Vineyards lose fruit to birds every morning and evening, and netting or patrols cost too much labour. Growers need an automated laser bird deterrent: a free-standing machine that sweeps a green laser spot over the vines along paths taught from a phone. Farm-equipment dealers sell it, bring it by van and service it with hand tools.

People work nearby. Only a key holder may start the machine, and anyone beside it must be able to stop it. It must show that it is live and accept a remote interlock. Releasing the stop must not restart it.

The maker builds outdoor electrical equipment. It assembles by hand and can spend €200,000 on tooling, but none on press tools.

| Need | Target or limit |
|---|---|
| Volume | 2,000 a year |
| Cost to make | €1,500 |
| Sweep, sideways | all round, without turning back |
| Sweep, up and down | at least 45° down to 25° up |
| Speed | at least 15°/s, both ways |
| Aim | repeats within 0.3° |
| Beam at exit | green, under 500 mW (class 3B, IEC 60825-1), at least 35 mm wide |
| Effect on birds | to 1,000 m in poor light |
| Beam height, level | 1.1 to 1.6 m |
| Aiming head, leads folded in | 13 kg; carton 600 × 300 × 450 mm |
| Whole machine | 55 kg without ballast |
| Wind | stands in 25 m/s, with up to 50 kg of sandbags |
| Weather | outdoors, head IP66, -15 to +50 °C |
| Supply | mains 100 to 277 V AC; machine 24 V DC, 100 W at most |

The designer's answer:

**What the sweep and the wind demand**

1. **Tilt load.** I allow 5 kg for the laser housing, with its centre at most 0.13 m from the axis: 5 × 9.81 × 0.13 = 6.4 N m. A 25 m/s gust on the lowered housing adds about 3 N m. I rate each axis at 8 N m, with 11 N m peak.

2. **Tipping load.** At 25 m/s and a drag factor of 1.2 the wind presses with 460 Pa. Taking the stand's broad side as solid, 0.742 m² × 460 Pa × 0.423 m = 144 N m. The head adds 0.195 m² × 460 Pa × 1.19 m = 107 N m. Together that is 251 N m.

**Where the laser rides**

3. **The housing rides above the tilt axis.** The balanced alternative hangs a 500 × 90 mm housing on its own middle. At 45° down its end drops 250 sin 45° + 45 cos 45° = 209 mm. Inside a 450 mm carton that leaves about 196 mm for the mount and the pan drive, so the tilt drive would need a second sealed box in an arm. A fixed laser under a turning mirror moves less mass, but needs a ring of optical glass about 130 mm tall, which the cost aim rules out. I put the tilt axis through the body, 208 mm above the stand, and carry the housing on two arms with its underside 82 mm above that axis. Sloping body covers let it swing. The price is the unbalanced weight in decision 1.

4. **The pan spindle stands still and the body turns round it.** Both motors then share one 4 mm steel plate in one sealed body. Only the supply has to cross the endless joint.

**Holding aim without power**

5. **Belt, then worm, alike on both axes.** Two belt stages of 4 : 1 would give 0.3 N m × 16 × 0.9 = 4.3 N m, too little, and the housing would drop when the supply is cut. A 20 : 40 belt and a 60-tooth worm wheel give 120 : 1. At 18°/s the motor turns at 360 rpm. With an estimated 35% efficiency it gives 0.3 × 120 × 0.35 = 12.6 N m. The worm's lead angle is atan(1/16) = 3.6°, which should lock itself, so there is no brake. Gusts may still shake greased flanks loose: test this with the supply cut, and add a brake if they creep.

6. **Adjustable mesh.** Two cone-point screws push each worm housing home, then go back a sixth of a turn, 0.117 mm. That leaves 2 × 0.117 × tan 20° = 0.085 mm of play, or 0.16° at the wheel's 30 mm radius. The same screws take up wear. A magnet on each worm and a half-moon flag on each wheel give the position.

7. **Bearings.** A 6006 and a 6906 carry the pan joint, 42 mm apart between centres. Wind and unbalance, some 16 N m about the lower one, load them with 16 / 0.042 = 380 N. At 11 N m the worm pushes with 11 / 0.03 = 367 N, 74.5 mm above the lower bearing, which adds 367 × 74.5 / 42 = 650 N on the upper one. About 1 kN is small for either: the weaker 6906 has a static rating of about 4.5 kN. Two 6004 bearings carry the tilt shaft. The left one has 0.3 mm of axial room, so that the shaft nuts can't pinch the pair.

**A wide beam from a sealed box**

8. **Beam expander.** A 490 mW, 520 nm module gives a 5 mm beam. Lenses of f -18 and f 150 mm widen it 8.3 times to 42 mm, inside the window's 48 mm aperture. Intensity falls to 490 / 13.9 = 35 mW/cm², which still harms eyes. People work nearby, so the manual must demand that every taught path keeps the beam, right to its end, inside ground that is closed off while the laser runs, with its gates wired to the remote interlock.

9. **Housing.** An extruded 6063 shell takes the laser's heat through riser and tray. A 2 mm aluminium shield stands 5 mm above it. The rear cap is polycarbonate, because the radio sits inside it. Switches alone would leave a class 3B laser without the attached beam stop that IEC 60825-1 demands. So a black 2 mm aluminium disc swings by hand over the bezel's mouth and covers its edge by (56 - 50.2) / 2 = 2.9 mm. A spring washer holds the disc where it is put, and two cast pegs end its travel. Parked, it stands 26 mm from the beam's axis, clear of the 21 mm that the beam needs.

10. **Seals.** Long joints use 3 mm closed-cell sponge squeezed to 2 mm, since a few screws can't squeeze solid rubber over that length. Lip seals close the turning joints, and membrane vents let body and housing breathe.

**A stand that doesn't tip**

11. **Leaning sides and a ballast floor.** A straight box as wide as the stand's top would meet 198 N m of wind and resist with only 971 N × 0.122 m = 118 N m. Sides leaning 14° and 19° put the edge 0.37 m out. With 50 kg of bags the stand resists 971 × 0.37 = 359 N m. Without bags it has 178 N m and would tip.

**Power that people can cut**

12. **Supply path.** The adapter lies on the stand's floor. Emergency stop and key switch are in series in its 24 V feed. A self-holding relay behind them also drops when the remote interlock opens. With a plain on-off key left on, it would pull in again when the mains returns, so only the key's sprung start position pulls it in. That costs the key holder a walk after each power cut. Yellow lamps under the stop box's clear lid show that the machine is live.

13. **Leads.** A six-way slip ring passes the supply, three 2 A ways a pole, ahead of a 3 A fuse. From the motor board a lead runs through the hollow tilt shaft, then through a 10 mm outside loop to the rear cap. Shaft and loop tilt together, so only the short lead between motor board and shaft flexes.

**Making 2,000 a year**

- Pedestal, body, covers, arms, hub caps and bezel: die-cast A380 with draft; bearing seats and sealing faces that need it are machined. A block for the body core, 183 × 194 × 197 mm, would weigh 18.9 kg before cutting.
- One cover die and one arm die each serve two places; one die makes both hub caps.
- Shell and rails: sawn extrusion. One rail has open notches for 1.5 mm of scatter in the shell's width.
- Stand: 2 and 3 mm steel, laser-cut and folded, with no press tools. Bare zinc round the bolts earths every sheet.
- Rear cap, stop box and lid: moulded polycarbonate. Side holes in cap and box are drilled afterwards, which saves slides.
- Shafts and sleeves: turned stainless steel, ground at seats or seal tracks. Worms: case-hardened, ground and polished.
- Gaskets: die-cut sheet.
- Bought: motors, belts, pulleys, worm wheels, bearings, seals, slip ring, laser, lenses, switches, connectors and adapter.

**Assembly and service**

1. Fit pan bearings, spacer and seal carrier from below, then the spindle, pan wheel and nut.
2. Lay the body on its right side, stack tilt spacer and wheel on the bearing, and pass the shaft through.
3. Fit the drive plate from behind; set worms and belts.
4. Add pedestal, slip ring, hatch, motor board and covers.
5. Fit arms and hub caps.
6. Collimate the optics on their tray, slide it into the shell and close both ends.
7. Set the housing on its one dowel, which prevents reversed fitting, and bolt it down.
8. On site, bolt the stand together, fit stop box, adapter and head, and load the sandbags.

The slip ring comes out through the pedestal's hatch, once the head is off the stand, the ring's lead is unplugged from the motor board and the fork that holds its tube is off. The belts are behind the rear cover; the motors come out at the front, once the motor board is off.

**Check against the brief**

| Target | Verdict |
|---|---|
| Volume; cost; tooling budget | Not costed. Shared dies, twin drives and the folded stand keep cost and tooling down; parts, six casting dies, three moulds and two extrusion dies have to be quoted |
| Sweep | Met: endless; 50° down to 30° up |
| Speed | Met by calculation: 18°/s. Gusts need about 9.4 N m, above the rating but below peak |
| Aim | Drive play 0.16°; sway of the stand to be tested |
| Beam | Colour and width met: 520 nm, 42 mm. Power not shown: 490 mW leaves only 2% for scatter and cold, so the driver must cap it, and each laser is measured before it is fitted |
| Effect at 1,000 m | To be tested |
| Beam height | Met: 1.33 m |
| Head | Met: about 11 kg; 506 × 259 × 386 mm with the loop unplugged |
| Whole machine | Met: about 49 kg |
| Wind | Tipping met by calculation: 359 against 251 N m. Sliding takes a friction of 431 / 971 = 0.44; where wet ground gives less, the feet must be pegged |
| IP66; -15 to +50 °C | To be tested |
| Supply | Met up to 250 V: 24 V; adapter limited to 100 W. It takes 100 to 277 V AC, but its CEE 7/7 plug must be changed above 250 V |
| Start by key holder only | Not met: only the key's sprung start position starts it, but the key stays in the switch, where anyone can turn it |
| Stop, live sign, interlock, no restart on release | Stop met: the button cuts the 24 V feed itself. The rest needs the lamp board's relay and lamps, which aren't in the model yet |
| Paths taught from a phone | Radio planned on the main board, not in the model yet; to be tested |
| IEC 60825-1 | Beam stop fitted: a 56 mm disc over a 50.2 mm mouth. The rest is to be assessed |
| Hand-tool service | Met for belts, motors and slip ring: hex keys and spanners |

These weak spots stay open:

- The beam stop is closed by hand, so an emergency stop still rests on removing the laser's supply. Whether one contact is safe enough has to be worked out to ISO 13849-1.
- The key stays in the switch while the machine runs. Only the closed ground keeps others from turning it. It needs a lockable cover that leaves the stop button free.

- There is no slip clutch, because slip would lose the taught aim. A forced head therefore loads the worm teeth, whose strength against a hard push must be calculated.
- The cable loop reaches about 430 mm behind the pan axis and can snag. It must be shortened and clipped to the left arm.

design.py (build123d, millimetres) builds the pieces and their assembly, and ends with product, the parts list, where each made piece names the folder of its shop programs. Its other words: bodies: what moves as one, the first standing still; joins: how the copies of a body hold; joints: a tree, each at 0 in the pose drawn; holds_by: the pair that keeps a setting, or hand, or load; couples: gears, screws, belts and cables; cables: drawn only; order: each copy with the way it comes from, and how far; show: about six seconds of the product at work; slack: loose by nature, but captive; carries: the load of its use; yearly: how many are made in a year; spec: the ratings, loads, sizes and flows of such a product; drives: what moves each axis; tools: tool points with their payload; tolerances: datums, sizes and fits that matter, by piece. Part 1 of 4:

FILE: design.py
"""Automated laser bird deterrent: a sealed pan-tilt head with a green laser, on a bolted steel stand.

Three frames place the pieces. BASE lies on the stand's top, on the pan axis. BODY turns with the pan.
HEAD lies on the tilt axis and turns with the tilt. In all three z is up, and the beam leaves toward +y.
"""

import math
from functools import cache

from build123d import *


# ---------------------------------------------------------------- axes and pose
STAND_H = 1000
TILT_Z = 208  # tilt axis above the stand
PAN_POSE, TILT_POSE = 2, 0
TILT_DOWN, TILT_UP, OVERRUN = -50, 30, 3
DRAFT = 1.5  # outer walls of castings and mouldings
CORE_DRAFT = 1  # long cores
STOCK = 0.5  # left on cast faces for the mill
GASKET_T, GASKET_GAP = 1.5, 1.2  # silicone sheet, free and squeezed
FOAM_T, FOAM_GAP = 3, 2  # closed-cell EPDM sponge in the long joints, where four screws couldn't squeeze solid rubber
LIP_W, GASKET_IN = 1.1, 1.3  # a lip round the lid and the hub caps lands beside the gasket and sets its squeeze
O_CORD, O_GROOVE = 1.5, (2, 1.15)  # O-rings: cord, and the groove's width and depth
GRIND = 0.1  # left on a radius for the grinder
PITCH = {2: 0.4, 3: 0.5, 4: 0.7, 5: 0.8, 8: 1.25}  # ISO 261 coarse threads
CLEAR = {3: 3.4, 4: 4.5, 5: 5.5, 8: 9}  # ISO 273 clearance holes
BOARD_T, BOARD_HOLE = 1.6, 3.2

# ---------------------------------------------------------------- stand; depths count down from its top
STAND_TOP = (199, 122)  # from the middle to the top edge of an end face and of a side face
STAND_LEAN = (19, 14)
CAP_T, PANEL_T, LEG_T, FLOOR_T = 3, 2, 3, 2
K_FACTOR = 0.38
SKIRT_DEPTH = 41
CAP_BOLT = (28, 23)  # from the corner, depth
SPARE_HOLES, SPARE_HOLE = (60, 90), 9  # a second bolt pattern in the cap
PANEL_TOP, PANEL_RAIL, PANEL_FOOT = 8, 700, 790
PANEL_FLANGE, STILE = 48, 68
WINDOW_TOP, WINDOW_SILL, WINDOW_R = 283, 590, 30
LEG_TOP, LEG_W, LEG_BOLT_IN = 150, 55, 28
LEG_BOLTS, LEG_SPARES = (345, 655), (185, 490)
FOOT_L, ANCHOR_HOLE = 55, 11
FLOOR_DEPTH, FLOOR_SKIRT, FLOOR_BOLT_DEPTH = 640, 685, 666
FLOOR_SPAN, FLOOR_BOLT_SPAN = (90, 150), (65, 120)  # half widths at an end and at a side
ADAPTER_L, ADAPTER_W, ADAPTER_H, ADAPTER_PITCH, ADAPTER_X = 190, 52, 37, 181, 150
EARTH_AT = (200, 130)  # the stand's own earth stud
BARE_D = 14  # the zinc is masked from the powder under the stud and under each bolt and nut, so that all sheets are bonded
CLIP_AT, CLIP_TURN = (160, 297), -55  # the mains lead's clip, at the floor's open corner

# ---------------------------------------------------------------- stop box
BOX_L, BOX_W, BOX_H, LID_H, BOX_WALL, BOX_R = 240, 100, 42, 14, 3, 7
LID_OVER = 0.4  # the lid stands over the box, so that its lip is thick enough to fill
BOX_DEPTH = 217  # its middle on the right panel
BOX_FIXINGS = [(x, y) for x in (-95, 95) for y in (-28, 28)]
LID_SCREWS = [(x, y) for x in (-114, 14, 114) for y in (-44, 44)]  # the middle pair stands clear of the gland
STOP_AT, KEY_AT, SWITCH_HOLE = (-62, 2), (46, 2), 22.3
BOX_GLANDS, BOX_GLAND_Z, BOX_GLAND_HOLE = ((-10, 1), (-70, -1)), 23, 16.2  # along the box, and its upper or lower wall
INTERLOCK_AT, INTERLOCK_HOLE = (60, -1), 12.2  # the remote interlock's socket, in the lower wall
STRIP_L, STRIP_W, STRIP_T, STRIP_X = 72, 22, 1, 105  # the grey strips on the lid's ends
LAMP_BOARD_L, LAMP_BOARD_W, LAMP_POST = 208, 76, 7
LAMP_HOLES = [(x, y) for x in (-97, 0, 97) for y in (-34, 34)]

# ---------------------------------------------------------------- pedestal
FLANGE_W, FLANGE_L, FLANGE_T, FLANGE_R = 106, 144, 12, 9
FOOT_BOLTS = [(x, y) for x in (-43, 43) for y in (-62, 62)]
NECK_R, NECK_FLAT, NECK_H, NECK_WALL, NECK_BLEND = 48, 52.5, 51, 5, 3
DECK_Z, SEAT_Z, SEAT_D = 46.5, 52, 59  # underside of the deck, and the spindle's seat
GLAND_Z, GLAND_SEAT = 29, 51
HATCH_Z, HATCH_T, HATCH_IN, HATCH_COLLAR = 6.5, 1.5, 2.3, 5.2
HATCH_SCREWS = [(36, -40), (36, 40), (-28, 28), (-28, -28)]
SEAT_RING = 48  # bore of the O-ring under the spindle

# ---------------------------------------------------------------- pan joint
SPINDLE_FLANGE_D, SPINDLE_FLANGE_Z, SPINDLE_PCD, SPINDLE_SPIGOT, SPINDLE_BORE, SPINDLE_TOP = 58, 61, 33, 24, 13, 181
SPINDLE_TAP, SPINDLE_TAPER = 8, (138, 142)  # the taper leads the spindle into bearings and spacer
PAN_BEARING, TOP_BEARING = (30, 55, 13), (30, 47, 9)  # 6006 and 6906; the smaller one passes the other's seat untouched
PAN_BEARING_Z, TOP_BEARING_Z = 81, 125
PAN_WAIST, TOP_LIP, TOP_SHOULDER, SPACER_COLLAR = 49, 43, 35, (47.6, 3)  # the collar centres the spacer in the waist until the spindle comes
PAN_SEAL, PAN_SEAL_Z = (40, 62, 7), 62  # DIN 3760
PAN_LIP, PAN_SHOULDER = 49, 36
CARRIER_D, CARRIER_T, CARRIER_PCD, DRIP_D, DRIP_Z = 86, 5, 76, 68, 54
CARRIER_TAP, CARRIER_RIB_W, CARRIER_RIB_TOP = 5.8, 7, 84
TOWER_D, TOWER_STEP, TOWER_TOP, PAD_D, PAD_Z = (64, 58), 98, 138, 88, 75
SLIP_PCD, FORK_Z, FORK_T, FORK_SLOT = 18, 183, 1.5, 8.5
SLIP_TUBE, SLIP_TUBE_TOP = (7.5, 10), 187  # the tube round the rotor's leads, by which the fork turns it
FORK_SCREWS = [(-7, 171), (7, 171)]

# ---------------------------------------------------------------- tilt joint
TILT_BEARING, TILT_BEARING_X = (20, 42, 12), 65  # 6004
TILT_SEAL, TILT_SEAL_X = (25, 47, 7), 78  # DIN 3760
BEARING_PRESS = 0.02  # the middle of N7, so that the aluminium still grips the outer rings when it is warm
PAN_SEAT_D, TOP_SEAT_D, TILT_SEAT_D = (bearing[1] - BEARING_PRESS for bearing in (PAN_BEARING, TOP_BEARING, TILT_BEARING))
TILT_BOSS_D, TILT_BOSS_X = 54, 59
TILT_LIP, TILT_RELIEF = 37, 0.3  # the left seat is deeper by this, so that the shaft's nuts can't pinch the bearings
SLEEVE_FLANGE_D, SLEEVE_FLANGE_T, SLEEVE_RING = 31.6, 3.3, 27
SHAFT_END, SHAFT_BORE, SHAFT_EXIT_X, SHAFT_CENTRE, COLLAR_D, COLLAR_W = 117, 9, -36, 3, 30, 5
KEY_W, KEY_L, WHEEL_KEY_L, KEY_SHAFT, KEY_HUB = 6, 14, 20, 3.5, 2.8  # DIN 6885
SPINDLE_NUT, SHAFT_NUT = (25, 38, 10.5), (20, 32, 9.6)  # GUK, with a nylon ring
LUG_R, LUG_W, STOP_SCREW_R = (28, 39), 6, 32

# ---------------------------------------------------------------- worm drives, alike on both axes
MODULE, TEETH, PRESSURE, BACKLASH = 1, 60, 20, 0.04
WORM_D, WORM_L, WORM_NECK = 16, 26, 12
LEAD = math.pi * MODULE
CENTRES = (MODULE * TEETH + WORM_D) / 2
WHEEL_BORE, WHEEL_D, WHEEL_FACE, WHEEL_HUB_D, WHEEL_L = 25, 63, 12, 38, 20.5
WHEEL_MID = WHEEL_L - WHEEL_FACE / 2
FLAG_T, FLAG_R = 1, (20, 29)
PAN_WHEEL_Z, TILT_WHEEL_X = 162, 50  # middle of the teeth
PAN_FLAG_Z, TILT_FLAG_X = PAN_WHEEL_Z - WHEEL_MID - FLAG_T, TILT_WHEEL_X - WHEEL_MID - FLAG_T
WORM_BEARING, WORM_SPAN = (8, 22, 7), 68  # 608
ADJUSTER, ADJUSTER_NOSE, ADJUSTER_SLOT = (17, 24, 7), 2, (2, 1.5)  # M24 x 1; it takes the end float out of the worm's bearings
WEDGE_AT, WEDGE_BEVEL, WEDGE_L = (-15.5, 6.5), 1.2, 8  # two cone-point screws push each housing into mesh by its bevelled edge
WORM_TAIL, WORM_END, WORM_CENTRE, MESH_SLIDE = 23, 75.5, 1.5, 9.5
MAGNET_SEAT = 0.5  # shallow, as steel round the magnet would short its field
HOUSING_W, HOUSING_L, HOUSING_SCREW, HOUSING_WINDOW, HOUSING_FLOOR = 30, 76, 11, (14, 61), 3
PLATE_Y, PLATE_T, MOTOR_BOARD_Y = -38, 4, 42
POSTS, POST_D = [(-72, 162), (72, 162), (-48, 91), (48, 91)], 7.5  # they carry the drive plate and the motor board
WORM_AT = [(-CENTRES, PAN_WHEEL_Z), (TILT_WHEEL_X, TILT_Z - CENTRES)]  # x, z: pan, tilt
BELT_PITCH, BELT_W, BELT_TEETH, PULLEY_TEETH, BELT_CENTRES = 2, 6, 75, (20, 40), 44.54  # GT2
MOTOR_AT = [(x, z - math.sqrt(BELT_CENTRES**2 - (x - wx) ** 2)) for x, (wx, z) in zip((-57, 56), WORM_AT)]
MOTOR_S, MOTOR_L, MOTOR_HOLES, MOTOR_PILOT = 42.3, 40, 31, 22  # NEMA 17
MOTOR_TRAVEL = (-1, 4)  # toward the worm: a slack belt passes over the flanges
PULLEY_Y = PLATE_Y - 7
SENSOR_AT = [(0, PAN_FLAG_Z + FLAG_T / 2, 90), (TILT_FLAG_X + FLAG_T / 2, TILT_Z, 0)]  # x, z, turn
SENSOR_PITCH = 19

# ---------------------------------------------------------------- body
BODY_X, BODY_Z0, BODY_Z1, BODY_WALL = 89, 76, 268, 4.6  # the wall thins toward the rims by the core's draft
BODY_CHAMFER = (11, 5)  # lower, upper
RIM_Y, RIM_LEAN = 96, 23  # the rims' foot, and their lean from upright
RIM_L = (BODY_Z1 - BODY_Z0) / math.cos(math.radians(RIM_LEAN))
COVER_SCREWS = [(s * x, u) for x, u in ((80.8, 10.8), (84, 124)) for s in (-1, 1)]
COVER_WALL, COVER_SEATS_Z, COVER_SIDE_DRAFT, COVER_TAP = 3, (18, 18, 3.5, 3.5), 2.5, (7.2, 7.2, 8.7, 8.7)
BAND, BAND_W, BAND_BLEND, FLANGE_BLEND = 2.5, 4, 13, (2, 9)  # the raised band along the seam: height, flat, and where it runs out on core and cover
ROOF_RELIEF, RIDGE_R = 1.2, 3.3  # the roof is hollowed under its band, and ridges take the cover screws
RIM_GROOVE_IN, RIM_GROOVE_W = 0.2, 3  # its middle from the flank, and its width
BODY_VENT_Y, BODY_VENT_PAD = 66, (20, 6.5)  # the breather in the floor, and the pad for its thread
COVER_PROFILE = [(0, 0), (0.7, 25), (95, 53), (178, 37), (197, 22), (RIM_L, 0)]  # up the rim, and out from it
FACET_X, FACET_ANGLE = 72, 30
RECESS_X, RECESS_DEEP = 43, 6
NAMEPLATE_L, NAMEPLATE_W, NAMEPLATE_T, NAMEPLATE_UP, NAMEPLATE_PITCH, NAMEPLATE_SUNK = 60, 25, 1, 36, 45, 0.8

# ---------------------------------------------------------------- arms and hub caps
ARM_X, ARM_T, ARM_TOP, ARM_SPAN, ARM_TAIL_R, ARM_TAIL = 105, 10, 76, 75, 31, 71
ARM_HUB_D, ARM_HUB_L, ARM_SKIN, ARM_BEVEL = 33, 16, 3.5, 1
TAIL_HOLES = [(x, y) for x in (-37, -72) for y in (-21, 21)]
RAIL_BOLTS, RAIL_BOLT_X = (-57, 0, 57), 100
DOWEL_D, DOWEL_L, DOWEL_PROUD, DOWEL_Y = 4, 10, 4, 28  # in the right arm only, so that the housing can't go on back to front
DOWEL_DEPTH, DOWEL_ROOM = DOWEL_L - DOWEL_PROUD + 1.5, DOWEL_PROUD + 0.8  # its holes in arm and rail
RAIL_FLOAT = 1.5  # the left rail's notches take up the scatter of the extrusion's width
HUB_R, HUB_RIM, HUB_DOME, HUB_CROWN, HUB_SCREW = 29, 6, 19, 15, 23
BAR_L, BAR_W, BAR_H, BAR_BEVEL, HUB_GLAND_Z = 50, 27, 23, (2.5, 1), 12.5
RAIL_IN, RAIL_T, RAIL_WEB, RAIL_TOP = 80, 7, 6, 97
RAIL_SCREWS, RAIL_SCREW_Z = (-30, 30), 91

# ---------------------------------------------------------------- laser housing
SHELL_X, SHELL_Z0, SHELL_Z1, SHELL_R, SHELL_WALL = 86, 82, 168, (12, 26), 3.5
SHELL_Y0, SHELL_Y1 = -126, 172
PORTS = [(s * x, z) for x, z in ((77, 90), (73, 155)) for s in (-1, 1)]
TRAY_RIB_X, ROOF_RIB_X, GROOVE_X = 30, 42, 58
END_SEAT = 4  # flange under the screws of rear cap and bezel
LIMITER = (4.4, 6, 8, 1)  # bore, outside, flange and its thickness; it takes the screw's force and sets the gasket's squeeze
CAP_WALL, CAP_STEP, CAP_L, CAP_STEP_Z = 3, 76, 123, 124
CAP_ROWS = [(0, SHELL_X, SHELL_Z1, SHELL_R), (CAP_STEP, 79, 164, (10, 15)), (CAP_L, 71, 160, (8, 7))]  # depth, half width, top, corner radii
FASCIA_L, FASCIA_W, FASCIA_T, FASCIA_Z, FASCIA_SUNK = 134, 28, 1, 142.5, 2.5
LAMP_AT, BUTTON_AT, VENT_AT = (-44, FASCIA_Z), (44, FASCIA_Z), (50, 40)
SOCKET_AT, SOCKET_FLAT = (-59, 108), 9.3
LAMP_HOLE, BUTTON_HOLE, SOCKET_HOLE, VENT_HOLE = 16.2, 12.2, 20.2, 12.2
MAIN_BOARD_Z, MAIN_BOARD = 58, (-43, 57, 92, 150)  # depth in the cap; left, right, lower and upper edge
MAIN_HOLES = [(x, z) for x in (-37, 51) for z in (98, 117)]
BEZEL_L = 52
BEZEL_ROWS = [(0, SHELL_X, SHELL_Z1, SHELL_R), (BEZEL_L, 82, 165, (11, 23))]
BEAM_Z = 125
WINDOW_D, WINDOW_T, APERTURE, WINDOW_PCD, WINDOW_RING_T = 56, 3, 48, 70, 3
BEAM_STOP_AT, BEAM_STOP_D, BEAM_STOP_T, BEAM_STOP_ARM = (27, 94), 56, 2, 12  # its pivot on the bezel's face, disc, sheet, and the arm's width
BEAM_STOP_SHOULDER, BEAM_STOP_SPRING = (4, 3), (4.3, 8, 1)  # the pivot's shoulder, and the squeezed spring washer under its head
SHIELD_T, SHIELD_X, SHIELD_TOP, SHIELD_R, SHIELD_HEM = 2, 93, 175, 32, 108
SHIELD_Y0, SHIELD_Y1, SHIELD_KNEE = -230, 216, 65
SHIELD_SWEEP = [(72, SHIELD_Y0, 14), (84, -140, 150), (129, -45, 200)]  # its side edge: round the section, along the head, radius
SHIELD_SCREWS = [(x, y) for x in (-ROOF_RIB_X, ROOF_RIB_X) for y in (-105, 150)]
VISOR_Y0, VISOR_Y1, VISOR_RISE, VISOR_SCREW = 170, 250, 20, (204, 134)
TRAY_W, TRAY_T, TRAY_Z, TRAY_Y0, TRAY_Y1 = 100, 5, 90, -115, 160
TRAY_SCREWS = [(x, y) for x in (-TRAY_RIB_X, TRAY_RIB_X) for y in (-30, 145)]
LASER_S, LASER_L, LASER_Y = 40, 65, 0
LASER_SCREWS = [(x, LASER_Y + y) for x in (-10, 10) for y in (-20, 20)]
TUBE_D, TUBE_Y, LENS_D, LENS_SEAT, LENS_THREAD = 55, 42, 50, 17, 52
SMALL_LENS_D, HOLDER_D, HOLDER_T, HOLDER_FLOOR, HOLDER_BORE = 12, LENS_D + 0.1, 11, 6, 9
LENS_FOCI = (-19.5, 141.5)  # from each lens's inner face; they share a focus, and widen the module's 5 mm beam to 42
TUBE_L = sum(LENS_FOCI) - HOLDER_FLOOR + 2 * LENS_SEAT
MOUNT_W, MOUNT_T, MOUNT_H, MOUNT_Y, MOUNT_SCREW = 64, 14, 64, (65, 132), 21
LASER_BOARD, LASER_BOARD_Y, LASER_BOARD_POST = (76, 54), -82, 6
LASER_HOLES = [(x, y) for x in (-33, 33) for y in (-22, 22)]

# ---------------------------------------------------------------- plugs, each at x and y of its board
PLUG_H, TERMINAL_H, TERMINAL_PITCH = 7, 8, 2.5
MOTOR_PLUGS = {"supply": (4, 172), "head": (20, 172), "pan motor": (44, 120), "tilt motor": (-44, 120), "pan home": (-12, 172), "tilt home": (-28, 172)}
MAIN_PLUGS = {"loop": (22, 107), "laser": (-8, 99), "lamp": (30, 143), "button": (-44, 143)}
LASER_PLUGS = {"main": (0, -20), "module": (0, 20)}
LAMP_TERMINALS = {"in": (4, -26), "out": (-8, 22), "interlock": (21, -13)}

X, Y, Z = Vector(1, 0, 0), Vector(0, 1, 0), Vector(0, 0, 1)
UP = (Align.CENTER, Align.CENTER, Align.MIN)
BASE = Location((0, 0, STAND_H))
BODY = BASE * Rot(0, 0, PAN_POSE)
HEAD = BODY * Pos(0, 0, TILT_Z) * Rot(TILT_POSE, 0, 0)


# ================================================================ shared features
def sin(degrees):
    return math.sin(math.radians(degrees))


def cos(degrees):
    return math.cos(math.radians(degrees))


def tan(degrees):
    return math.tan(math.radians(degrees))


def circle_of(diameter, count, first=0):
    """Places on a bolt circle."""
    return [(diameter / 2 * cos(first + k * 360 / count), diameter / 2 * sin(first + k * 360 / count)) for k in range(count)]


def at(frame, origin, axis=Z, across=None):
    """A place in a frame, with its z along axis and its x along across."""
    across = across or (Y if abs(Vector(axis).X) > 0.9 else X)
    return frame * Location(Plane(origin, x_dir=across, z_dir=axis))


def outline(points):
    """A sketch through corners (x, y), or (x, y, radius) where a corner is rounded."""
    with BuildSketch() as sketch:
        corners = [p[:2] for p in points]
        clockwise = sum(a[0] * b[1] - a[1] * b[0] for a, b in zip(corners, corners[1:] + corners[:1])) < 0
        Polygon(*(corners[::-1] if clockwise else corners), align=None)
        for x, y, radius in (p for p in points if len(p) > 2):
            fillet(sketch.vertices().sort_by_distance((x, y, 0))[0], radius)
    return sketch.sketch


def turned(profile):
    """A solid of revolution about z, from its corners (radius, z)."""
    with BuildPart() as solid:
        with BuildSketch(Plane.XZ):
            add(outline(profile))
        revolve(axis=Axis.Z)
    return solid.part


def lofted(*sections, ruled=True):
    """A solid through sketches, each given as (z, sketch)."""
    with BuildPart() as solid:
        loft([sketch.moved(Pos(0, 0, z)).face() for z, sketch in sections], ruled=ruled)
    return solid.part


def slab(x0, x1, y0, y1, radius):
    """A rectangle with round corners."""
    return outline([(x0, y0, radius), (x1, y0, radius), (x1, y1, radius), (x0, y1, radius)])


def tapered(x0, x1, y0, y1, radius, z0, z1, draft):
    """A block with round corners that narrows from z0 to z1 by its draft."""
    s = abs(z1 - z0) * tan(draft)
    return lofted((z0, slab(x0, x1, y0, y1, radius)), (z1, slab(x0 + s, x1 - s, y0 + s, y1 - s, max(radius - s, 0.6))))


def peg(d, z0, z1, draft):
    """A boss or core pin, d across at z0, that narrows toward z1 by its draft."""
    return turned([(0, z0), (d / 2, z0), (d / 2 - abs(z1 - z0) * tan(draft), z1), (0, z1)])


def tube_profile(bore, outside, length, edge=0.3):
    """Corners of a ring with broken edges, standing on z = 0."""
    a, b = bore / 2, outside / 2
    return [(a + edge, 0), (b - edge, 0), (b, edge), (b, length - edge), (b - edge, length), (a + edge, length), (a, length - edge), (a, edge)]


@cache
def tapped(d, depth):
    """A blind tapped hole from z = 0 down: the thread, two pitches of core hole, and the drill's point."""
    core, floor = (d - PITCH[d]) / 2, -depth - 2 * PITCH[d]
    return turned([(0, 1), (d / 2, 1), (d / 2, -depth), (core, -depth), (core, floor), (0, floor - core * tan(20))])


def drilled(d, depth):
    """A blind hole from z = 0 down, with the drill's point."""
    return turned([(0, 1), (d / 2, 1), (d / 2, -depth), (0, -depth - d / 2 * tan(20))])


def flat_piece(sketch, thickness):
    with BuildPart() as piece:
        extrude(sketch, thickness, dir=Z)
    return piece.part


def stop_lip(outside, inside, high=GASKET_GAP):
    """The lip under a cover's rim, between two outlines."""
    with BuildPart() as lip:
        with BuildSketch():
            add(outside)
            add(inside, mode=Mode.SUBTRACT)
        extrude(amount=high, dir=-Z)
    return lip.part


def keyed_bore(d):
    """A hub's bore with its DIN 6885 keyway toward +x."""
    with BuildSketch() as bore:
        Circle(d / 2 + 0.01)
        Rectangle(d / 2 + KEY_HUB, KEY_W, align=(Align.MIN, Align.CENTER))
    return bore.sketch


def keyseat(length):
    """The slot for a key in a shaft, from its floor upward; its length runs along x."""
    with BuildPart() as slot:
        with BuildSketch():
            SlotOverall(length, KEY_W)
        extrude(amount=KEY_W)
    return slot.part


# A bend is (start, end, angle, inner radius). Its line is the middle of the bend allowance in the flat,
# the flange lies to the right of it, and a positive angle folds up.
def allowance(bend, t):
    return math.radians(abs(bend[2])) * (bend[3] + K_FACTOR * t)


def bend_frame(bend, t):
    """Where a bend starts: x points to the flange, and y runs along the bend."""
    along = (Vector(bend[1]) - Vector(bend[0])).normalized()
    return Location(Plane(bend[0], x_dir=along.cross(Z), z_dir=Z)) * Pos(-allowance(bend, t) / 2, 0, 0)


def fold(bend, t):
    """The move that takes a flange from the flat to its bent place."""
    frame, centre = bend_frame(bend, t), t + bend[3] if bend[2] > 0 else -bend[3]
    return frame * Pos(0, 0, centre) * Rot(0, -bend[2], 0) * Pos(-allowance(bend, t), 0, -centre) * frame.inverse()


def bend_corners(bend, t):
    """The bend allowance in the flat: start and end on the web's side, then on the flange's side."""
    length = math.dist(bend[0], bend[1])
    return [tuple((bend_frame(bend, t) * Pos(x, y, 0)).position)[:2] for x in (0, allowance(bend, t)) for y in (0, length)]


def folded(blank, t, bends):
    """A sheet piece from its flat blank; the web stays on z = 0."""
    with BuildSketch() as flats:
        add(blank)
        for bend in bends:
            with Locations(bend_frame(bend, t) * Pos(0, -0.01, 0)):
                Rectangle(allowance(bend, t), math.dist(bend[0], bend[1]) + 0.02, align=Align.MIN, mode=Mode.SUBTRACT)
    faces = list(flats.faces())
    with BuildPart() as piece:
        for bend in bends:
            frame, length = bend_frame(bend, t), math.dist(bend[0], bend[1])
            flange = min(faces, key=lambda f: f.distance_to((frame * Pos(allowance(bend, t) + 1, length / 2, 0)).position))
            faces.remove(flange)
            add(Solid.extrude(flange, Z * t).moved(fold(bend, t)))
            edge = Face(Wire.make_polygon([(0, 0, 0), (0, length, 0), (0, length, t), (0, 0, t)]))
            axis = Axis((0, 0, t + bend[3]), -Y) if bend[2] > 0 else Axis((0, 0, -bend[3]), Y)
            add(Solid.revolve(edge, abs(bend[2]), axis).moved(frame))
        extrude(faces[0], t, dir=Z)
    return piece.part


# ================================================================ stand
# Its faces are numbered 0 rear, 1 right, 2 front, 3 left. An inset counts inward from the outside of the cap's skirt.
CORNER_BEND = math.degrees(math.acos(sin(STAND_LEAN[0]) * sin(STAND_LEAN[1])))
PANEL_IN = CAP_T + PANEL_T


def reach(face, depth, inset=0):
    """From the middle of the stand out to a face."""
    lean = STAND_LEAN[face % 2]
    return STAND_TOP[face % 2] + depth * tan(lean) - inset / cos(lean)


def on_face(face, across, depth, inset=0):
    """A place on a face, found on the skirt's plane and sunk square to it: x runs to the right, z points out."""
    return BASE * Rot(0, 0, 90 * face) * Pos(across, -reach(face, depth), -depth) * Rot(90 - STAND_LEAN[face % 2], 0, 0) * Pos(0, 0, -inset)


def level(face, across, depth, inset):
    """A point on an inset plane, at its true depth."""
    return BASE * Rot(0, 0, 90 * face) * Pos(across, -reach(face, depth, inset), -depth)


def in_flat(frame, place):
    """Where a place lies in a blank that a frame has set up."""
    return tuple((frame.inverse() * place).position)[:2]


def leg_holes(face, side, depths):
    return [on_face(face, side * (reach(face + 1, d) - LEG_BOLT_IN), d) for d in depths]


def cap_bolt(face):
    return on_face(face, reach(face + 1, CAP_BOLT[1]) - CAP_BOLT[0], CAP_BOLT[1])


def floor_bolts(face):
    return [on_face(face, s * FLOOR_BOLT_SPAN[face % 2], FLOOR_BOLT_DEPTH) for s in (-1, 1)]


def leg_bolts(face):
    """The bolts of the leg at the right corner of a face: two in this face, and two in the next."""
    return leg_holes(face, 1, LEG_BOLTS) + leg_holes(face + 1, -1, LEG_BOLTS)


def panel_bolts(face):
    """A panel's bolts; the last two lie in its flange."""
    return [cap_bolt(face), *floor_bolts(face), *leg_holes(face, -1, LEG_BOLTS), *leg_bolts(face)]


def corner_bend(face, frame, top, foot, inset, next_inset, t):
    """The bend from a face to the next one on its right; the insets are those of the inner sides."""
    ends = [Vector(in_flat(frame, level(face, reach(face + 1, d, next_inset), d, inset))) for d in (foot, top)]
    shift = (ends[1] - ends[0]).normalized().cross(Z) * (allowance((0, 0, CORNER_BEND, t), t) / 2 - t * tan(CORNER_BEND / 2))
    return (*(tuple(p + shift)[:2] for p in ends), -CORNER_BEND, t)


def skirt_bend(face, top, inset, span, t):
    """The bend from a level sheet down into a face; the inset is that of the skirt's inner side."""
    angle = 90 - STAND_LEAN[face % 2]
    out = reach(face, top + t, inset) - t * tan(angle / 2) + allowance((0, 0, angle, t), t) / 2
    return (*(tuple(Vector(s * span, -out).rotate(Axis.Z, 90 * face))[:2] for s in (-1, 1)), -angle, t)


CAP_FRAME = BASE * Pos(0, 0, -CAP_T)
FLOOR_FRAME = BASE * Pos(0, 0, -FLOOR_DEPTH - FLOOR_T)
BOX_FRAME = on_face(1, 0, BOX_DEPTH, CAP_T)
CLIP_D, CLIP_SCREW = 7, 12  # the lead, and from its axis to the clip's screw
CLIP = FLOOR_FRAME * Pos(*CLIP_AT, FLOOR_T) * Rot(0, 0, CLIP_TURN)
CLIP_HOLE = CLIP * Pos(CLIP_SCREW, 0, 0)


def cap_blank():
    """Blank and bends of the stand's cap. Its corners stay open by a small relief"""
    bends = [skirt_bend(f, 0, CAP_T, reach(f + 1, CAP_T, CAP_T) - 2 * CAP_T, CAP_T) for f in range(4)]
    corners, holes = [], []
    for face, bend in enumerate(bends):
        skirt, (a, b, c, d) = CAP_FRAME * fold(bend, CAP_T), bend_corners(bend, CAP_T)
        lap = CAP_T + 0.4 if face % 2 else 0.4  # the end skirts cover the edges of the side skirts
        edge = lambda s, depth: in_flat(skirt, level(face, s * reach(face + 1, depth, lap), depth, CAP_T))
        corners += [a, c, edge(-1, 2.5 * CAP_T), edge(-1, SKIRT_DEPTH), edge(1, SKIRT_DEPTH), edge(1, 2.5 * CAP_T), d, b]
        holes.append(in_flat(skirt, cap_bolt(face)))
    with BuildSketch() as blank:
        add(outline(corners))
        with Locations(*holes, *FOOT_BOLTS):
            Circle(CLEAR[8] / 2, mode=Mode.SUBTRACT)
        with GridLocations(2 * SPARE_HOLES[0], 2 * SPARE_HOLES[1], 2, 2):
            Circle(SPARE_HOLE / 2, mode=Mode.SUBTRACT)
    return blank.sketch, CAP_T, bends


def make_stand_cap():
    return folded(*cap_blank())


def panel_blank(face):
    """Blank and bend of a panel. Its right edge folds in behind the next panel."""
    frame = on_face(face, 0, 0, PANEL_IN)
    bend = corner_bend(face, frame, PANEL_TOP + 2, PANEL_FOOT - 2, PANEL_IN, PANEL_IN + PANEL_T, PANEL_T)
    flange, (a, b, c, d) = frame * fold(bend, PANEL_T), bend_corners(bend, PANEL_T)
    web = lambda s, inside, depth: in_flat(frame, level(face, s * (reach(face + 1, depth) - inside), depth, PANEL_IN))
    lip = lambda depth: in_flat(flange, level(face + 1, PANEL_FLANGE - reach(face, depth), depth, PANEL_IN + PANEL_T))
    with BuildSketch() as blank:
        add(outline([web(-1, 7, PANEL_TOP), (*web(-1, 7, PANEL_FOOT), 3), (*web(-1, STILE, PANEL_FOOT), 3), (*web(-1, STILE + 25, PANEL_RAIL), 20),
                     (*web(1, STILE + 25, PANEL_RAIL), 20), (*web(1, STILE, PANEL_FOOT), 3), a, c, (*lip(PANEL_FOOT - 15), 3), (*lip(SKIRT_DEPTH), 3),
                     d, b, web(1, 20, PANEL_TOP)]))
        add(outline([(*web(s, STILE, depth), WINDOW_R) for s, depth in ((-1, WINDOW_TOP), (-1, WINDOW_SILL), (1, WINDOW_SILL), (1, WINDOW_TOP))]),
            mode=Mode.SUBTRACT)
        bolts = panel_bolts(face)
        with Locations(*[in_flat(frame, p) for p in bolts[:-2]], *[in_flat(flange, p) for p in bolts[-2:]]):
            Circle(CLEAR[8] / 2, mode=Mode.SUBTRACT)
        if face % 2:
            with Locations(*[in_flat(frame, BOX_FRAME * Pos(*p)) for p in BOX_FIXINGS]):
                Circle(CLEAR[4] / 2, mode=Mode.SUBTRACT)
    return blank.sketch, PANEL_T, [bend]


def make_end_panel():
    return folded(*panel_blank(0))


def make_side_panel():
    return folded(*panel_blank(1))


def leg_blank(face):
    """Blank and bends of the angle leg at the right corner of a face, with its foot turned outward."""
    frame, angle, heel = on_face(face, 0, 0, CAP_T), 90 - STAND_LEAN[face % 2], STAND_H - 16
    corner = corner_bend(face, frame, LEG_TOP, heel, CAP_T, CAP_T, LEG_T)
    flange, (a, b, c, d) = frame * fold(corner, LEG_T), bend_corners(corner, LEG_T)
    web = lambda inside, depth: in_flat(frame, level(face, reach(face + 1, depth) - inside, depth, CAP_T))
    lip = lambda depth: in_flat(flange, level(face + 1, LEG_W - reach(face, depth), depth, CAP_T))
    left, sole = web(LEG_W, STAND_H)
    line = sole + 2 * LEG_T * tan(angle / 2) - allowance((0, 0, angle, LEG_T), LEG_T) / 2
    right = web(20, STAND_H)[0]
    foot = ((left, line), (right, line), angle, LEG_T)
    with BuildSketch() as blank:
        add(outline([(*web(LEG_W, LEG_TOP), 5), (left, line + 5), (left, line - FOOT_L, 5), (right, line - FOOT_L, 5), (right, a[1], 2), a, c,
            (*lip(heel), 5), (*lip(LEG_TOP), 5), d, b]))
        with Locations(*[in_flat(frame, p) for p in leg_holes(face, 1, LEG_BOLTS + LEG_SPARES)],
            *[in_flat(flange, p) for p in leg_holes(face + 1, -1, LEG_BOLTS)]):
            Circle(CLEAR[8] / 2, mode=Mode.SUBTRACT)
        with Locations(((left + right) / 2, line - FOOT_L + 20)):
            Circle(ANCHOR_HOLE / 2, mode=Mode.SUBTRACT)
    return blank.sketch, LEG_T, [corner, foot]


def make_end_leg():
    return folded(*leg_blank(0))


def make_side_leg():
    return folded(*leg_blank(1))


def floor_blank():
    """Blank and bends of the ballast floor"""
    bends = [skirt_bend(f, FLOOR_DEPTH, PANEL_IN + FLOOR_T, FLOOR_SPAN[f % 2], FLOOR_T) for f in range(4)]
    corners, holes = [], []
    for face, bend in enumerate(bends):
        skirt, (a, b, _, _) = FLOOR_FRAME * fold(bend, FLOOR_T), bend_corners(bend, FLOOR_T)
        corners += [a, *[(*in_flat(skirt, level(face, s * FLOOR_SPAN[face % 2], FLOOR_SKIRT, PANEL_IN + FLOOR_T)), 5) for s in (-1, 1)], b]
        holes += [in_flat(skirt, p) for p in floor_bolts(face)]
    with BuildSketch() as blank:
        add(outline(corners))
        with Locations(*holes):
            Circle(CLEAR[8] / 2, mode=Mode.SUBTRACT)
        with Locations((ADAPTER_X, -ADAPTER_PITCH / 2), (ADAPTER_X, ADAPTER_PITCH / 2)):
            Circle(CLEAR[4] / 2, mode=Mode.SUBTRACT)
        with Locations(in_flat(FLOOR_FRAME, CLIP_HOLE), EARTH_AT):
            Circle(CLEAR[5] / 2, mode=Mode.SUBTRACT)
        with GridLocations(1, 200, 1, 3):
            Circle(10, mode=Mode.SUBTRACT)  # drains
    return blank.sketch, FLOOR_T, bends


def make_ballast_floor():
    return folded(*floor_blank())


# ================================================================ stop box
def box_block(inset, z0, z1, draft=CORE_DRAFT):
    return tapered(inset - BOX_L / 2, BOX_L / 2 - inset, inset - BOX_W / 2, BOX_W / 2 - inset, BOX_R - inset, z0, z1, draft)


def box_outline(inset):
    return slab(inset - BOX_L / 2, BOX_L / 2 - inset, inset - BOX_W / 2, BOX_W / 2 - inset, BOX_R - inset)


def column_span(x, y, r):
    """A screw column reaches r round its screw, and on into the walls beside it."""
    xs = (x - math.copysign(r, x), x + math.copysign(12 if abs(x) > BOX_L / 4 else r, x))
    return *sorted(xs), *sorted((y - math.copysign(r, y), y + math.copysign(12, y)))


def box_columns(r, z0, z1):
    """The screw columns; they are slimmest at z0."""
    with BuildPart() as columns:
        add([tapered(*column_span(x, y, r), r - 0.1, z0, z1, -CORE_DRAFT) for x, y in LID_SCREWS])
    return columns.part


def box_gland(along, side):
    """A gland's seat on the upper or lower wall."""
    return at(Location(), (along, side * (BOX_W / 2 - (BOX_H - BOX_GLAND_Z) * tan(CORE_DRAFT)), BOX_GLAND_Z), (0, side * cos(CORE_DRAFT), -sin(CORE_DRAFT)))


def box_moulding():
    with BuildPart() as room:
        add(box_block(BOX_WALL, BOX_H, BOX_WALL))
        fillet(room.edges().group_by(Axis.Z)[0], 1.5)
        add(box_columns(4, BOX_H, 0), mode=Mode.SUBTRACT)
    with BuildPart() as box:
        add(box_block(0, BOX_H, 0))
        fillet(box.edges().group_by(Axis.Z)[0], 2)
        add(room.part, mode=Mode.SUBTRACT)
        with Locations(*LID_SCREWS):
            add(peg(3, BOX_H, BOX_H - 14, 0.5), mode=Mode.SUBTRACT)  # pilot for a 3.5 screw
            add(peg(5.5, 0, BOX_H - 17, CORE_DRAFT), mode=Mode.SUBTRACT)  # the column is cored from behind
        with Locations(*BOX_FIXINGS):
            Cylinder(CLEAR[4] / 2, BOX_WALL, align=UP, mode=Mode.SUBTRACT)
    return box.part


def make_stop_box():
    with BuildPart() as box:
        add(box_moulding())
        with Locations(*[box_gland(*g) for g in BOX_GLANDS]):
            Cylinder(BOX_GLAND_HOLE / 2, 4 * BOX_WALL, mode=Mode.SUBTRACT)  # for M16 x 1.5
        with Locations(box_gland(*INTERLOCK_AT)):
            Cylinder(INTERLOCK_HOLE / 2, 4 * BOX_WALL, mode=Mode.SUBTRACT)  # for M12 x 1
    return box.part


def make_stop_box_lid():
    with BuildPart() as room:
        add(box_block(BOX_WALL, 0, LID_H - BOX_WALL))
        fillet(room.edges().group_by(Axis.Z)[-1], 1.5)
        add(box_columns(5.4, 0, LID_H), mode=Mode.SUBTRACT)
    with BuildPart() as lid:
        add(box_block(-LID_OVER, 0, LID_H))
        fillet(lid.edges().group_by(Axis.Z)[-1], 3)
        add(room.part, mode=Mode.SUBTRACT)
        add(stop_lip(box_outline(-LID_OVER), box_outline(LIP_W), FOAM_GAP))
        with Locations(*LID_SCREWS):
            Cylinder(2, END_SEAT, align=UP, mode=Mode.SUBTRACT)
            add(peg(7.6, LID_H, END_SEAT, CORE_DRAFT), mode=Mode.SUBTRACT)
        with Locations(*[(*p, LID_H - BOX_WALL) for p in LAMP_HOLES]):
            add(peg(6.5, 0, -LAMP_POST, CORE_DRAFT))
            add(peg(2.5, -LAMP_POST, 1.5, 0.5), mode=Mode.SUBTRACT)  # pilot for a 2.9 screw
        with Locations(*[(*p, LID_H) for p in (STOP_AT, KEY_AT)]):
            Hole(SWITCH_HOLE / 2)  # IEC 60947-5-1, 22 mm
        with Locations((KEY_AT[0], KEY_AT[1] + 11, LID_H)):
            Box(3.2, 3.9, 2 * BOX_WALL, mode=Mode.SUBTRACT)  # notch for the key switch's lug
    return lid.part


def lid_strip_blank():
    return slab(-STRIP_W / 2, STRIP_W / 2, -STRIP_L / 2, STRIP_L / 2, 3)


def make_lid_strip():
    return flat_piece(lid_strip_blank(), STRIP_T)


def box_gasket_blank():
    with BuildSketch() as opening:
        add(box_outline(GASKET_IN + FOAM_T))
        add([slab(*column_span(x, y, 5.5), 5.4) for x, y in LID_SCREWS], mode=Mode.SUBTRACT)
    with BuildSketch() as blank:
        add(box_outline(GASKET_IN))
        add(opening.sketch, mode=Mode.SUBTRACT)
        with Locations(*LID_SCREWS):
            Circle(2, mode=Mode.SUBTRACT)
    return blank.sketch


def make_stop_box_gasket():
    return flat_piece(box_gasket_blank(), FOAM_T)


def lamp_board_outline():
    with BuildSketch() as board:
        RectangleRounded(LAMP_BOARD_L, LAMP_BOARD_W, 4)
        with Locations(STOP_AT, KEY_AT):
            Circle(15.5, mode=Mode.SUBTRACT)
    return board.sketch


def bare_board(sketch, holes):
    with BuildPart() as board:
        extrude(sketch, BOARD_T, dir=Z)
        with Locations(*holes):
            Hole(BOARD_HOLE / 2)
    return board.part


def make_lamp_board():
    return bare_board(lamp_board_outline(), LAMP_HOLES)


# ================================================================ pedestal
HATCH_STOP, HATCH_TAP = HATCH_Z - FOAM_GAP, 7.5


def neck_outline(inset):
    """The neck is round, with a square side toward +x for the gland."""
    r, flat = NECK_R - inset, NECK_FLAT - inset
    with BuildSketch() as neck:
        with BuildLine():
            ThreePointArc((0, r), (-r, 0), (0, -r))
            FilletPolyline((0, -r), (flat, -r), (flat, r), (0, r), radius=max(6 - inset, 2))
        make_face()
    return neck.sketch


def pedestal_casting():
    lean = lambda z: (z - FLANGE_T) * tan(DRAFT)
    with BuildPart() as neck:
        add(lofted((FLANGE_T - 1, neck_outline(lean(FLANGE_T - 1))), (NECK_H, neck_outline(lean(NECK_H)))))
        fillet(neck.edges().group_by(Axis.Z)[-1], 3)
        Box(FLANGE_L, FLANGE_L + 2, FLANGE_T, align=UP)
        fillet([e for e in neck.edges().filter_by_position(Axis.Z, FLANGE_T - 0.01, FLANGE_T + 0.01) if e.center().length < FLANGE_L / 2], NECK_BLEND)
    with BuildPart() as room:
        add(lofted((0, neck_outline(NECK_WALL + lean(0))), (DECK_Z, neck_outline(NECK_WALL + lean(DECK_Z)))))
        fillet(room.edges().group_by(Axis.Z)[-1], 1.5)
        with Locations(*[Pos(x, y) * Rot(0, 0, math.degrees(math.atan2(y, min(x, 0)))) for x, y in HATCH_SCREWS]):
            add(tapered(-4.4, 9, -4.4, 4.4, 4.3, DECK_Z, 0, 0.55), mode=Mode.SUBTRACT)
        add(tapered(GLAND_SEAT - 7, NECK_FLAT + 3, -15, 15, 3, DECK_Z, 0, DRAFT), mode=Mode.SUBTRACT)  # pad for the gland's thread
        add(lofted((0, neck_outline(HATCH_IN - 0.8)), (HATCH_Z, neck_outline(HATCH_IN - 0.4))))
    with BuildPart() as pocket:  # the flange is cored from below
        x, y, u, v = FLANGE_W / 2 - NECK_WALL, FLANGE_L / 2 - NECK_WALL, FOOT_BOLTS[-1][0] - 9, FOOT_BOLTS[-1][1] - 8.5
        corners = [(x, NECK_R + 1), (x, v), (u, v), (u, y), (-u, y), (-u, v), (-x, v), (-x, 15), (-46, 15), (-38, 31), (-19, NECK_R + 1)]
        extrude(outline([(*p, 1) for p in corners]), FLANGE_T - NECK_WALL, dir=Z, taper=4)
    with BuildPart() as pedestal:
        add(tapered(-FLANGE_W / 2, FLANGE_W / 2, -FLANGE_L / 2, FLANGE_L / 2, FLANGE_R, 0, NECK_H + 1, DRAFT))
        add(neck.part, mode=Mode.INTERSECT)
        add(peg(SEAT_D + 7, NECK_H, SEAT_Z + 1, 10))
        add(peg(SEAT_D - 0.6, SEAT_Z + 1, SEAT_Z + STOCK, 10), mode=Mode.SUBTRACT)
        add(room.part, mode=Mode.SUBTRACT)
        add([pocket.part, pocket.part.mirror(Plane.XZ)], mode=Mode.SUBTRACT)
        with Locations(*FOOT_BOLTS):
            add(peg(CLEAR[8] + 1, 0, FLANGE_T, 2), mode=Mode.SUBTRACT)  # M8
        with Locations(*HATCH_SCREWS):
            add(peg(HATCH_COLLAR, HATCH_Z, HATCH_STOP, 3))  # the hatch lands on these
            add(peg(2.5, HATCH_STOP, HATCH_STOP + HATCH_TAP, 2), mode=Mode.SUBTRACT)
        add(peg(SPINDLE_SPIGOT - 0.8, DECK_Z, SEAT_Z + STOCK, 3), mode=Mode.SUBTRACT)
    return pedestal.part


def make_pedestal():
    with BuildPart() as pedestal:
        add(pedestal_casting())
        with Locations((0, 0, SEAT_Z)):
            Cylinder(SEAT_D / 2, 2, align=UP, mode=Mode.SUBTRACT)
            CounterSinkHole(SPINDLE_SPIGOT / 2, SPINDLE_SPIGOT / 2 + 0.5, 8, 90)
        add(turned([(SEAT_RING / 2 + r, SEAT_Z - z) for r, z in ((0, 0), (0, O_GROOVE[1]), O_GROOVE, (O_GROOVE[0], 0))]), mode=Mode.SUBTRACT)
        with Locations(*[(*p, SEAT_Z) for p in circle_of(SPINDLE_PCD, 4, 45)]):
            Hole(CLEAR[5] / 2, 8)
        with Locations(at(Location(), (GLAND_SEAT, 0, GLAND_Z), X)):
            Cylinder(15, 5, align=UP, mode=Mode.SUBTRACT)
            Hole(10, 10)  # M20 x 1.5
        with Locations(*[at(Location(), (*p, HATCH_STOP), -Z) for p in HATCH_SCREWS]):
            add(tapped(3, HATCH_TAP), mode=Mode.SUBTRACT)
    return pedestal.part


def hatch_blank():
    with BuildSketch() as blank:
        add(neck_outline(HATCH_IN))
        with Locations(*HATCH_SCREWS):
            Circle(CLEAR[3] / 2, mode=Mode.SUBTRACT)
    return blank.sketch


def make_pedestal_hatch():
    return flat_piece(hatch_blank(), HATCH_T)


def hatch_gasket_blank():
    with BuildSketch() as blank:
        add(neck_outline(HATCH_IN))
        add(neck_outline(14), mode=Mode.SUBTRACT)
        with Locations(*HATCH_SCREWS):
            Circle(HATCH_COLLAR / 2, mode=Mode.SUBTRACT)
    return blank.sketch


def make_hatch_gasket():
    return flat_piece(hatch_gasket_blank(), FOAM_T)


# ================================================================ pan joint
PAN_NUT_Z = PAN_WHEEL_Z + WHEEL_FACE / 2
WHEEL_KEY_AT = WHEEL_KEY_L / 2 - KEY_W / 2  # from the flag to the key's middle: its flanks pass through the flag and clock it
PAN_KEY_Z = PAN_FLAG_Z + WHEEL_KEY_AT
SPINDLE_FOOT = SEAT_Z - 5


def spindle_profile():
    """The spindle's outside, from its foot to its top."""
    spigot, flange, track, seat, hub = SPINDLE_SPIGOT / 2 - 0.02, SPINDLE_FLANGE_D / 2, PAN_SEAL[0] / 2, PAN_BEARING[0] / 2, WHEEL_BORE / 2
    low = PAN_BEARING_Z
    return [(spigot - 0.5, SPINDLE_FOOT), (spigot, SPINDLE_FOOT + 0.5), (spigot, SEAT_Z), (flange - 0.5, SEAT_Z), (flange, SEAT_Z + 0.5),
        (flange, SPINDLE_FLANGE_Z - 0.5), (flange - 0.5, SPINDLE_FLANGE_Z),
            (track, SPINDLE_FLANGE_Z), (track, low - 10), (PAN_SHOULDER / 2, low - 5), (PAN_SHOULDER / 2, low), (seat, low), (seat, SPINDLE_TAPER[0]),
            (hub, SPINDLE_TAPER[1]), (hub, SPINDLE_TOP - 1), (hub - 1, SPINDLE_TOP)]


def make_spindle():
    with BuildPart() as spindle:
        add(turned([(SPINDLE_BORE / 2, SPINDLE_FOOT), *spindle_profile(), (SPINDLE_BORE / 2, SPINDLE_TOP)]))  # M25 x 1.5 at the top
        with Locations(*[at(Location(), (*p, SEAT_Z), -Z) for p in circle_of(SPINDLE_PCD, 4, 45)]):
            add(tapped(5, SPINDLE_TAP), mode=Mode.SUBTRACT)
        with Locations(*[at(Location(), (*p, SPINDLE_FOOT), -Z) for p in circle_of(SLIP_PCD, 3, 90)]):
            add(tapped(2, 5), mode=Mode.SUBTRACT)
        with Locations(at(Location(), (WHEEL_BORE / 2 - KEY_SHAFT, 0, PAN_KEY_Z), X, Z)):
            add(keyseat(WHEEL_KEY_L), mode=Mode.SUBTRACT)
    return spindle.part


CARRIER_GROOVE = (PAD_Z + 1.5, *O_GROOVE)  # for the O-ring: lower side, width, depth
SEAL_FLOOR = PAN_SEAL_Z + PAN_SEAL[2]


def carrier_profile():
    """The seal carrier's outside, from the drip skirt up to the spigot."""
    spigot, top = PAN_SEAT_D / 2 - 0.02, PAN_BEARING_Z
    return [(DRIP_D / 2 - 1, DRIP_Z), (DRIP_D / 2, DRIP_Z + 1), (DRIP_D / 2, PAD_Z - CARRIER_T), (CARRIER_D / 2 - 0.5, PAD_Z - CARRIER_T),
        (CARRIER_D / 2, PAD_Z - CARRIER_T + 0.5),
            (CARRIER_D / 2, PAD_Z), (spigot, PAD_Z), (spigot, top - 0.5), (spigot - 0.5, top)]


def carrier_bore():
    return [(PAN_SEAL[1] / 2 + 0.5, DRIP_Z), (PAN_SEAL[1] / 2, DRIP_Z + 1.5), (PAN_SEAL[1] / 2, SEAL_FLOOR), (PAN_LIP / 2, SEAL_FLOOR),
        (PAN_LIP / 2, PAN_BEARING_Z)]

def make_seal_carrier():
    low, width, depth = CARRIER_GROOVE
    root = PAN_BEARING[1] / 2 - depth
    with BuildPart() as carrier:
        add(turned(carrier_profile() + carrier_bore()[::-1]))
        add(turned([(root, low), (root + 2, low), (root + 2, low + width), (root, low + width)]), mode=Mode.SUBTRACT)
        with Locations(*[(*p, PAD_Z) for p in circle_of(CARRIER_PCD, 4, 45)]):
            Hole(CLEAR[3] / 2, CARRIER_T)
    return carrier.part


PAN_SEAT_TOP, TOP_SEAT_TOP = PAN_BEARING_Z + PAN_BEARING[2], TOP_BEARING_Z + TOP_BEARING[2]
INNER_SPACER = (PAN_BEARING[0] + 0.1, TOP_SHOULDER, TOP_BEARING_Z - PAN_SEAT_TOP)  # bore, outside, length
WHEEL_SPACER = (PAN_BEARING[0] + 0.8, TOP_SHOULDER, PAN_FLAG_Z - TOP_SEAT_TOP)  # it clears the key's end
SEAL_SLEEVE = (TILT_BEARING[0] + 0.06, TILT_SEAL[0], ARM_X - ARM_HUB_L - TILT_BEARING_X - TILT_BEARING[2])
TILT_SPACER = (TILT_BEARING[0] + 0.1, 26.5, TILT_BEARING_X - TILT_WHEEL_X - WHEEL_FACE / 2)
TILT_COLLAR, TILT_SPIGOT = (TILT_LIP - 0.6, 6), 2.5  # the collar centres the spacer in the bore, and its spigot the wheel, until the shaft comes


def inner_spacer_profile():
    """The inner spacer's outside, from its lower end."""
    r, length, collar, low = INNER_SPACER[1] / 2, INNER_SPACER[2], SPACER_COLLAR[0] / 2, SPACER_COLLAR[1]
    return [(r, 0), (r, low), (collar, low), (collar, 2 * low), (r, 2 * low), (r, length - 0.3), (r - 0.3, length)]


def collared(outside, bore):
    """A spacer from the corners of its outside, with a broken bore."""
    r, low, high = bore / 2, outside[0][1], outside[-1][1]
    return turned([(r, low + 0.3), (r + 0.3, low), *outside, (r + 0.3, high), (r, high - 0.3)])


def make_inner_spacer():
    return collared(inner_spacer_profile(), INNER_SPACER[0])


def make_wheel_spacer():
    return turned(tube_profile(*WHEEL_SPACER))


def fork_blank():
    """The fork that pinches the slip ring's tube and turns it. Its web lies level, and its foot folds down over the drive plate."""
    line = PLATE_Y - PLATE_T + FORK_T - allowance((0, 0, 90, FORK_T), FORK_T) / 2
    bend = ((-12, line), (12, line), -90, FORK_T)
    holes = [in_flat(Pos(0, 0, FORK_Z) * fold(bend, FORK_T), Pos(x, PLATE_Y, z)) for x, z in FORK_SCREWS]
    foot, r = holes[0][1] - 6, FORK_SLOT / 2
    with BuildSketch() as blank:
        add(outline([(-12, foot, 3), (12, foot, 3), (12, -25), (10, 8, 2), (r + 1.5, 8), (r, 4), (r, -6, 1), (-r, -6, 1), (-r, 4), (-r - 1.5, 8),
            (-10, 8, 2), (-12, -25)]))
        with Locations(*holes):
            Circle(CLEAR[3] / 2, mode=Mode.SUBTRACT)
    return blank.sketch, FORK_T, [bend]


def make_slip_ring_fork():
    return folded(*fork_blank())


# ================================================================ tilt joint
TILT_KEYS = [(TILT_FLAG_X + WHEEL_KEY_AT, WHEEL_BORE, WHEEL_KEY_L),  # place, the shaft's diameter there, and the key's length
    *[(s * (ARM_X - ARM_HUB_L / 2 - 0.5), TILT_BEARING[0], KEY_L) for s in (1, -1)]]


def shaft_profile():
    """The tilt shaft's outside, from its left end to its right; both ends are threaded M20 x 1."""
    journal, hub, collar, step = TILT_BEARING[0] / 2, WHEEL_BORE / 2, COLLAR_D / 2, TILT_WHEEL_X + WHEEL_FACE / 2 - TILT_SPIGOT - 0.5
    return [(journal - 0.8, -SHAFT_END), (journal, 0.8 - SHAFT_END), (journal, -TILT_BEARING_X), (hub - 0.3, -TILT_BEARING_X),
        (hub, 0.3 - TILT_BEARING_X), (hub, TILT_FLAG_X - COLLAR_W - 2.5),
            (collar, TILT_FLAG_X - COLLAR_W), (collar, TILT_FLAG_X), (hub, TILT_FLAG_X), (hub, step - 0.5), (hub - 0.5, step), (journal, step),
            (journal, SHAFT_END - 0.8), (journal - 0.8, SHAFT_END)]


def make_tilt_shaft():
    """The shaft runs along z; its keys look toward +x."""
    floor = SHAFT_EXIT_X + 6
    with BuildPart() as shaft:
        add(turned([(0, floor + SHAFT_BORE / 2 * tan(20)), (SHAFT_BORE / 2, floor), (SHAFT_BORE / 2, -SHAFT_END), *shaft_profile(),
            (SHAFT_CENTRE * tan(30), SHAFT_END), (0, SHAFT_END - SHAFT_CENTRE)]))
        with Locations(at(Location(), (0, 0, SHAFT_EXIT_X), X)):
            Cylinder(SHAFT_BORE / 2 - 0.5, WHEEL_BORE, align=UP, mode=Mode.SUBTRACT)  # the cores come out here
        for z, d, length in TILT_KEYS:
            with Locations(at(Location(), (d / 2 - KEY_SHAFT, 0, z), X, Z)):
                add(keyseat(length), mode=Mode.SUBTRACT)
    return shaft.part


def tilt_spacer_profile():
    """The tilt spacer's outside, from the spigot to the bearing; the wheel lies against z = 0."""
    (_, outside, length), spigot, collar, wide = TILT_SPACER, WHEEL_BORE / 2 - 0.05, TILT_COLLAR[0] / 2, TILT_COLLAR[1]
    return [(spigot - 0.5, -TILT_SPIGOT), (spigot, 0.5 - TILT_SPIGOT), (spigot, 0), (collar, 0), (collar, wide - 1), (collar - 1, wide), (outside / 2, wide),
        (outside / 2, length)]


def make_tilt_spacer():
    return collared(tilt_spacer_profile(), TILT_SPACER[0])


def sleeve_profile():
    """The seal sleeve's outside, from the arm to the bearing. The O-ring on its step shuts the arm's keyway off from the rain."""
    step, flange, track, length = SLEEVE_RING / 2 + 0.1, SLEEVE_FLANGE_D / 2, SEAL_SLEEVE[1] / 2, SEAL_SLEEVE[2]
    return [(step, 0), (step, O_GROOVE[1]), (flange, O_GROOVE[1]), (flange, SLEEVE_FLANGE_T), (track, SLEEVE_FLANGE_T), (track, length - 1.5),
        (track - 0.6, length)]


def make_seal_sleeve():
    bore, length = SEAL_SLEEVE[0] / 2, SEAL_SLEEVE[2]
    return turned([(bore, 0.3), (bore + 0.3, 0), *sleeve_profile(), (bore + 0.3, length), (bore, length - 0.3)])


# ================================================================ worm drives
def wheel_gap(h):
    """A tooth gap on +x, h above the wheel's middle, as the worm rolls it out."""
    pitch, deepest = MODULE * TEETH / 2, math.sqrt((WORM_D / 2 + 1.5 * MODULE) ** 2 - h * h)
    shallowest = CENTRES - min(WHEEL_D / 2, CENTRES - math.sqrt(max((WORM_D / 2 - MODULE) ** 2 - h * h, 0))) - 0.1

    def flank(side, reach):
        """The wheel's point that touches the worm's flank at this reach from its axis."""
        r = math.hypot(reach, h)
        along = side * ((LEAD / 2 + BACKLASH) / 2 - (r - WORM_D / 2) * tan(PRESSURE)) + MODULE / 2 * math.atan2(h, reach)
        slope = -side * tan(PRESSURE) * reach / r - MODULE / 2 * h / r**2
        touch = Vector(CENTRES - reach, (CENTRES - reach - pitch) / slope)
        return touch.rotate(Axis.Z, math.degrees((along - touch.Y) / pitch))

    left, right = ([flank(side, reach) for reach in (deepest, (deepest + shallowest) / 2, shallowest)] for side in (1, -1))
    with BuildSketch() as gap:
        with BuildLine():
            ThreePointArc(*left)
            Line(left[2], right[2])
            ThreePointArc(*right[::-1])
            Line(right[0], left[0])
        make_face()
    return gap.sketch


def make_worm_wheel():
    """The throat wraps the worm, so that the teeth bear along lines. One tooth stands on +x, with the keyway."""
    gap = lofted(*[(WHEEL_MID + h, wheel_gap(h)) for h in (k * (WHEEL_FACE + 0.2) / 4 for k in range(-2, 3))], ruled=False)
    with BuildPart() as wheel:
        add(turned([(0, 0), (WHEEL_HUB_D / 2, 0), (WHEEL_HUB_D / 2, WHEEL_L - WHEEL_FACE), (WHEEL_D / 2, WHEEL_L - WHEEL_FACE), (WHEEL_D / 2, WHEEL_L),
            (0, WHEEL_L)]))
        with Locations((0, 0, WHEEL_MID)):
            Torus(CENTRES, WORM_D / 2 - MODULE, mode=Mode.SUBTRACT)
        with PolarLocations(0, TEETH, 180 / TEETH):
            add(gap, mode=Mode.SUBTRACT)
        extrude(keyed_bore(WHEEL_BORE), WHEEL_L, dir=Z, mode=Mode.SUBTRACT)
        add(peg(WHEEL_BORE + 0.8, 0, 0.5, 45), mode=Mode.SUBTRACT)
    return wheel.part


WORM_MID = -PLATE_Y
WORM_ROOT = WORM_D / 2 - 1.25 * MODULE
WORM_TIP_W = LEAD / 2 + BACKLASH - 2.5 * MODULE * tan(PRESSURE)  # the groove's width at its floor
WORM_FLAT = (7.5, 17)  # across the flat for the pulley's set screw, and its length
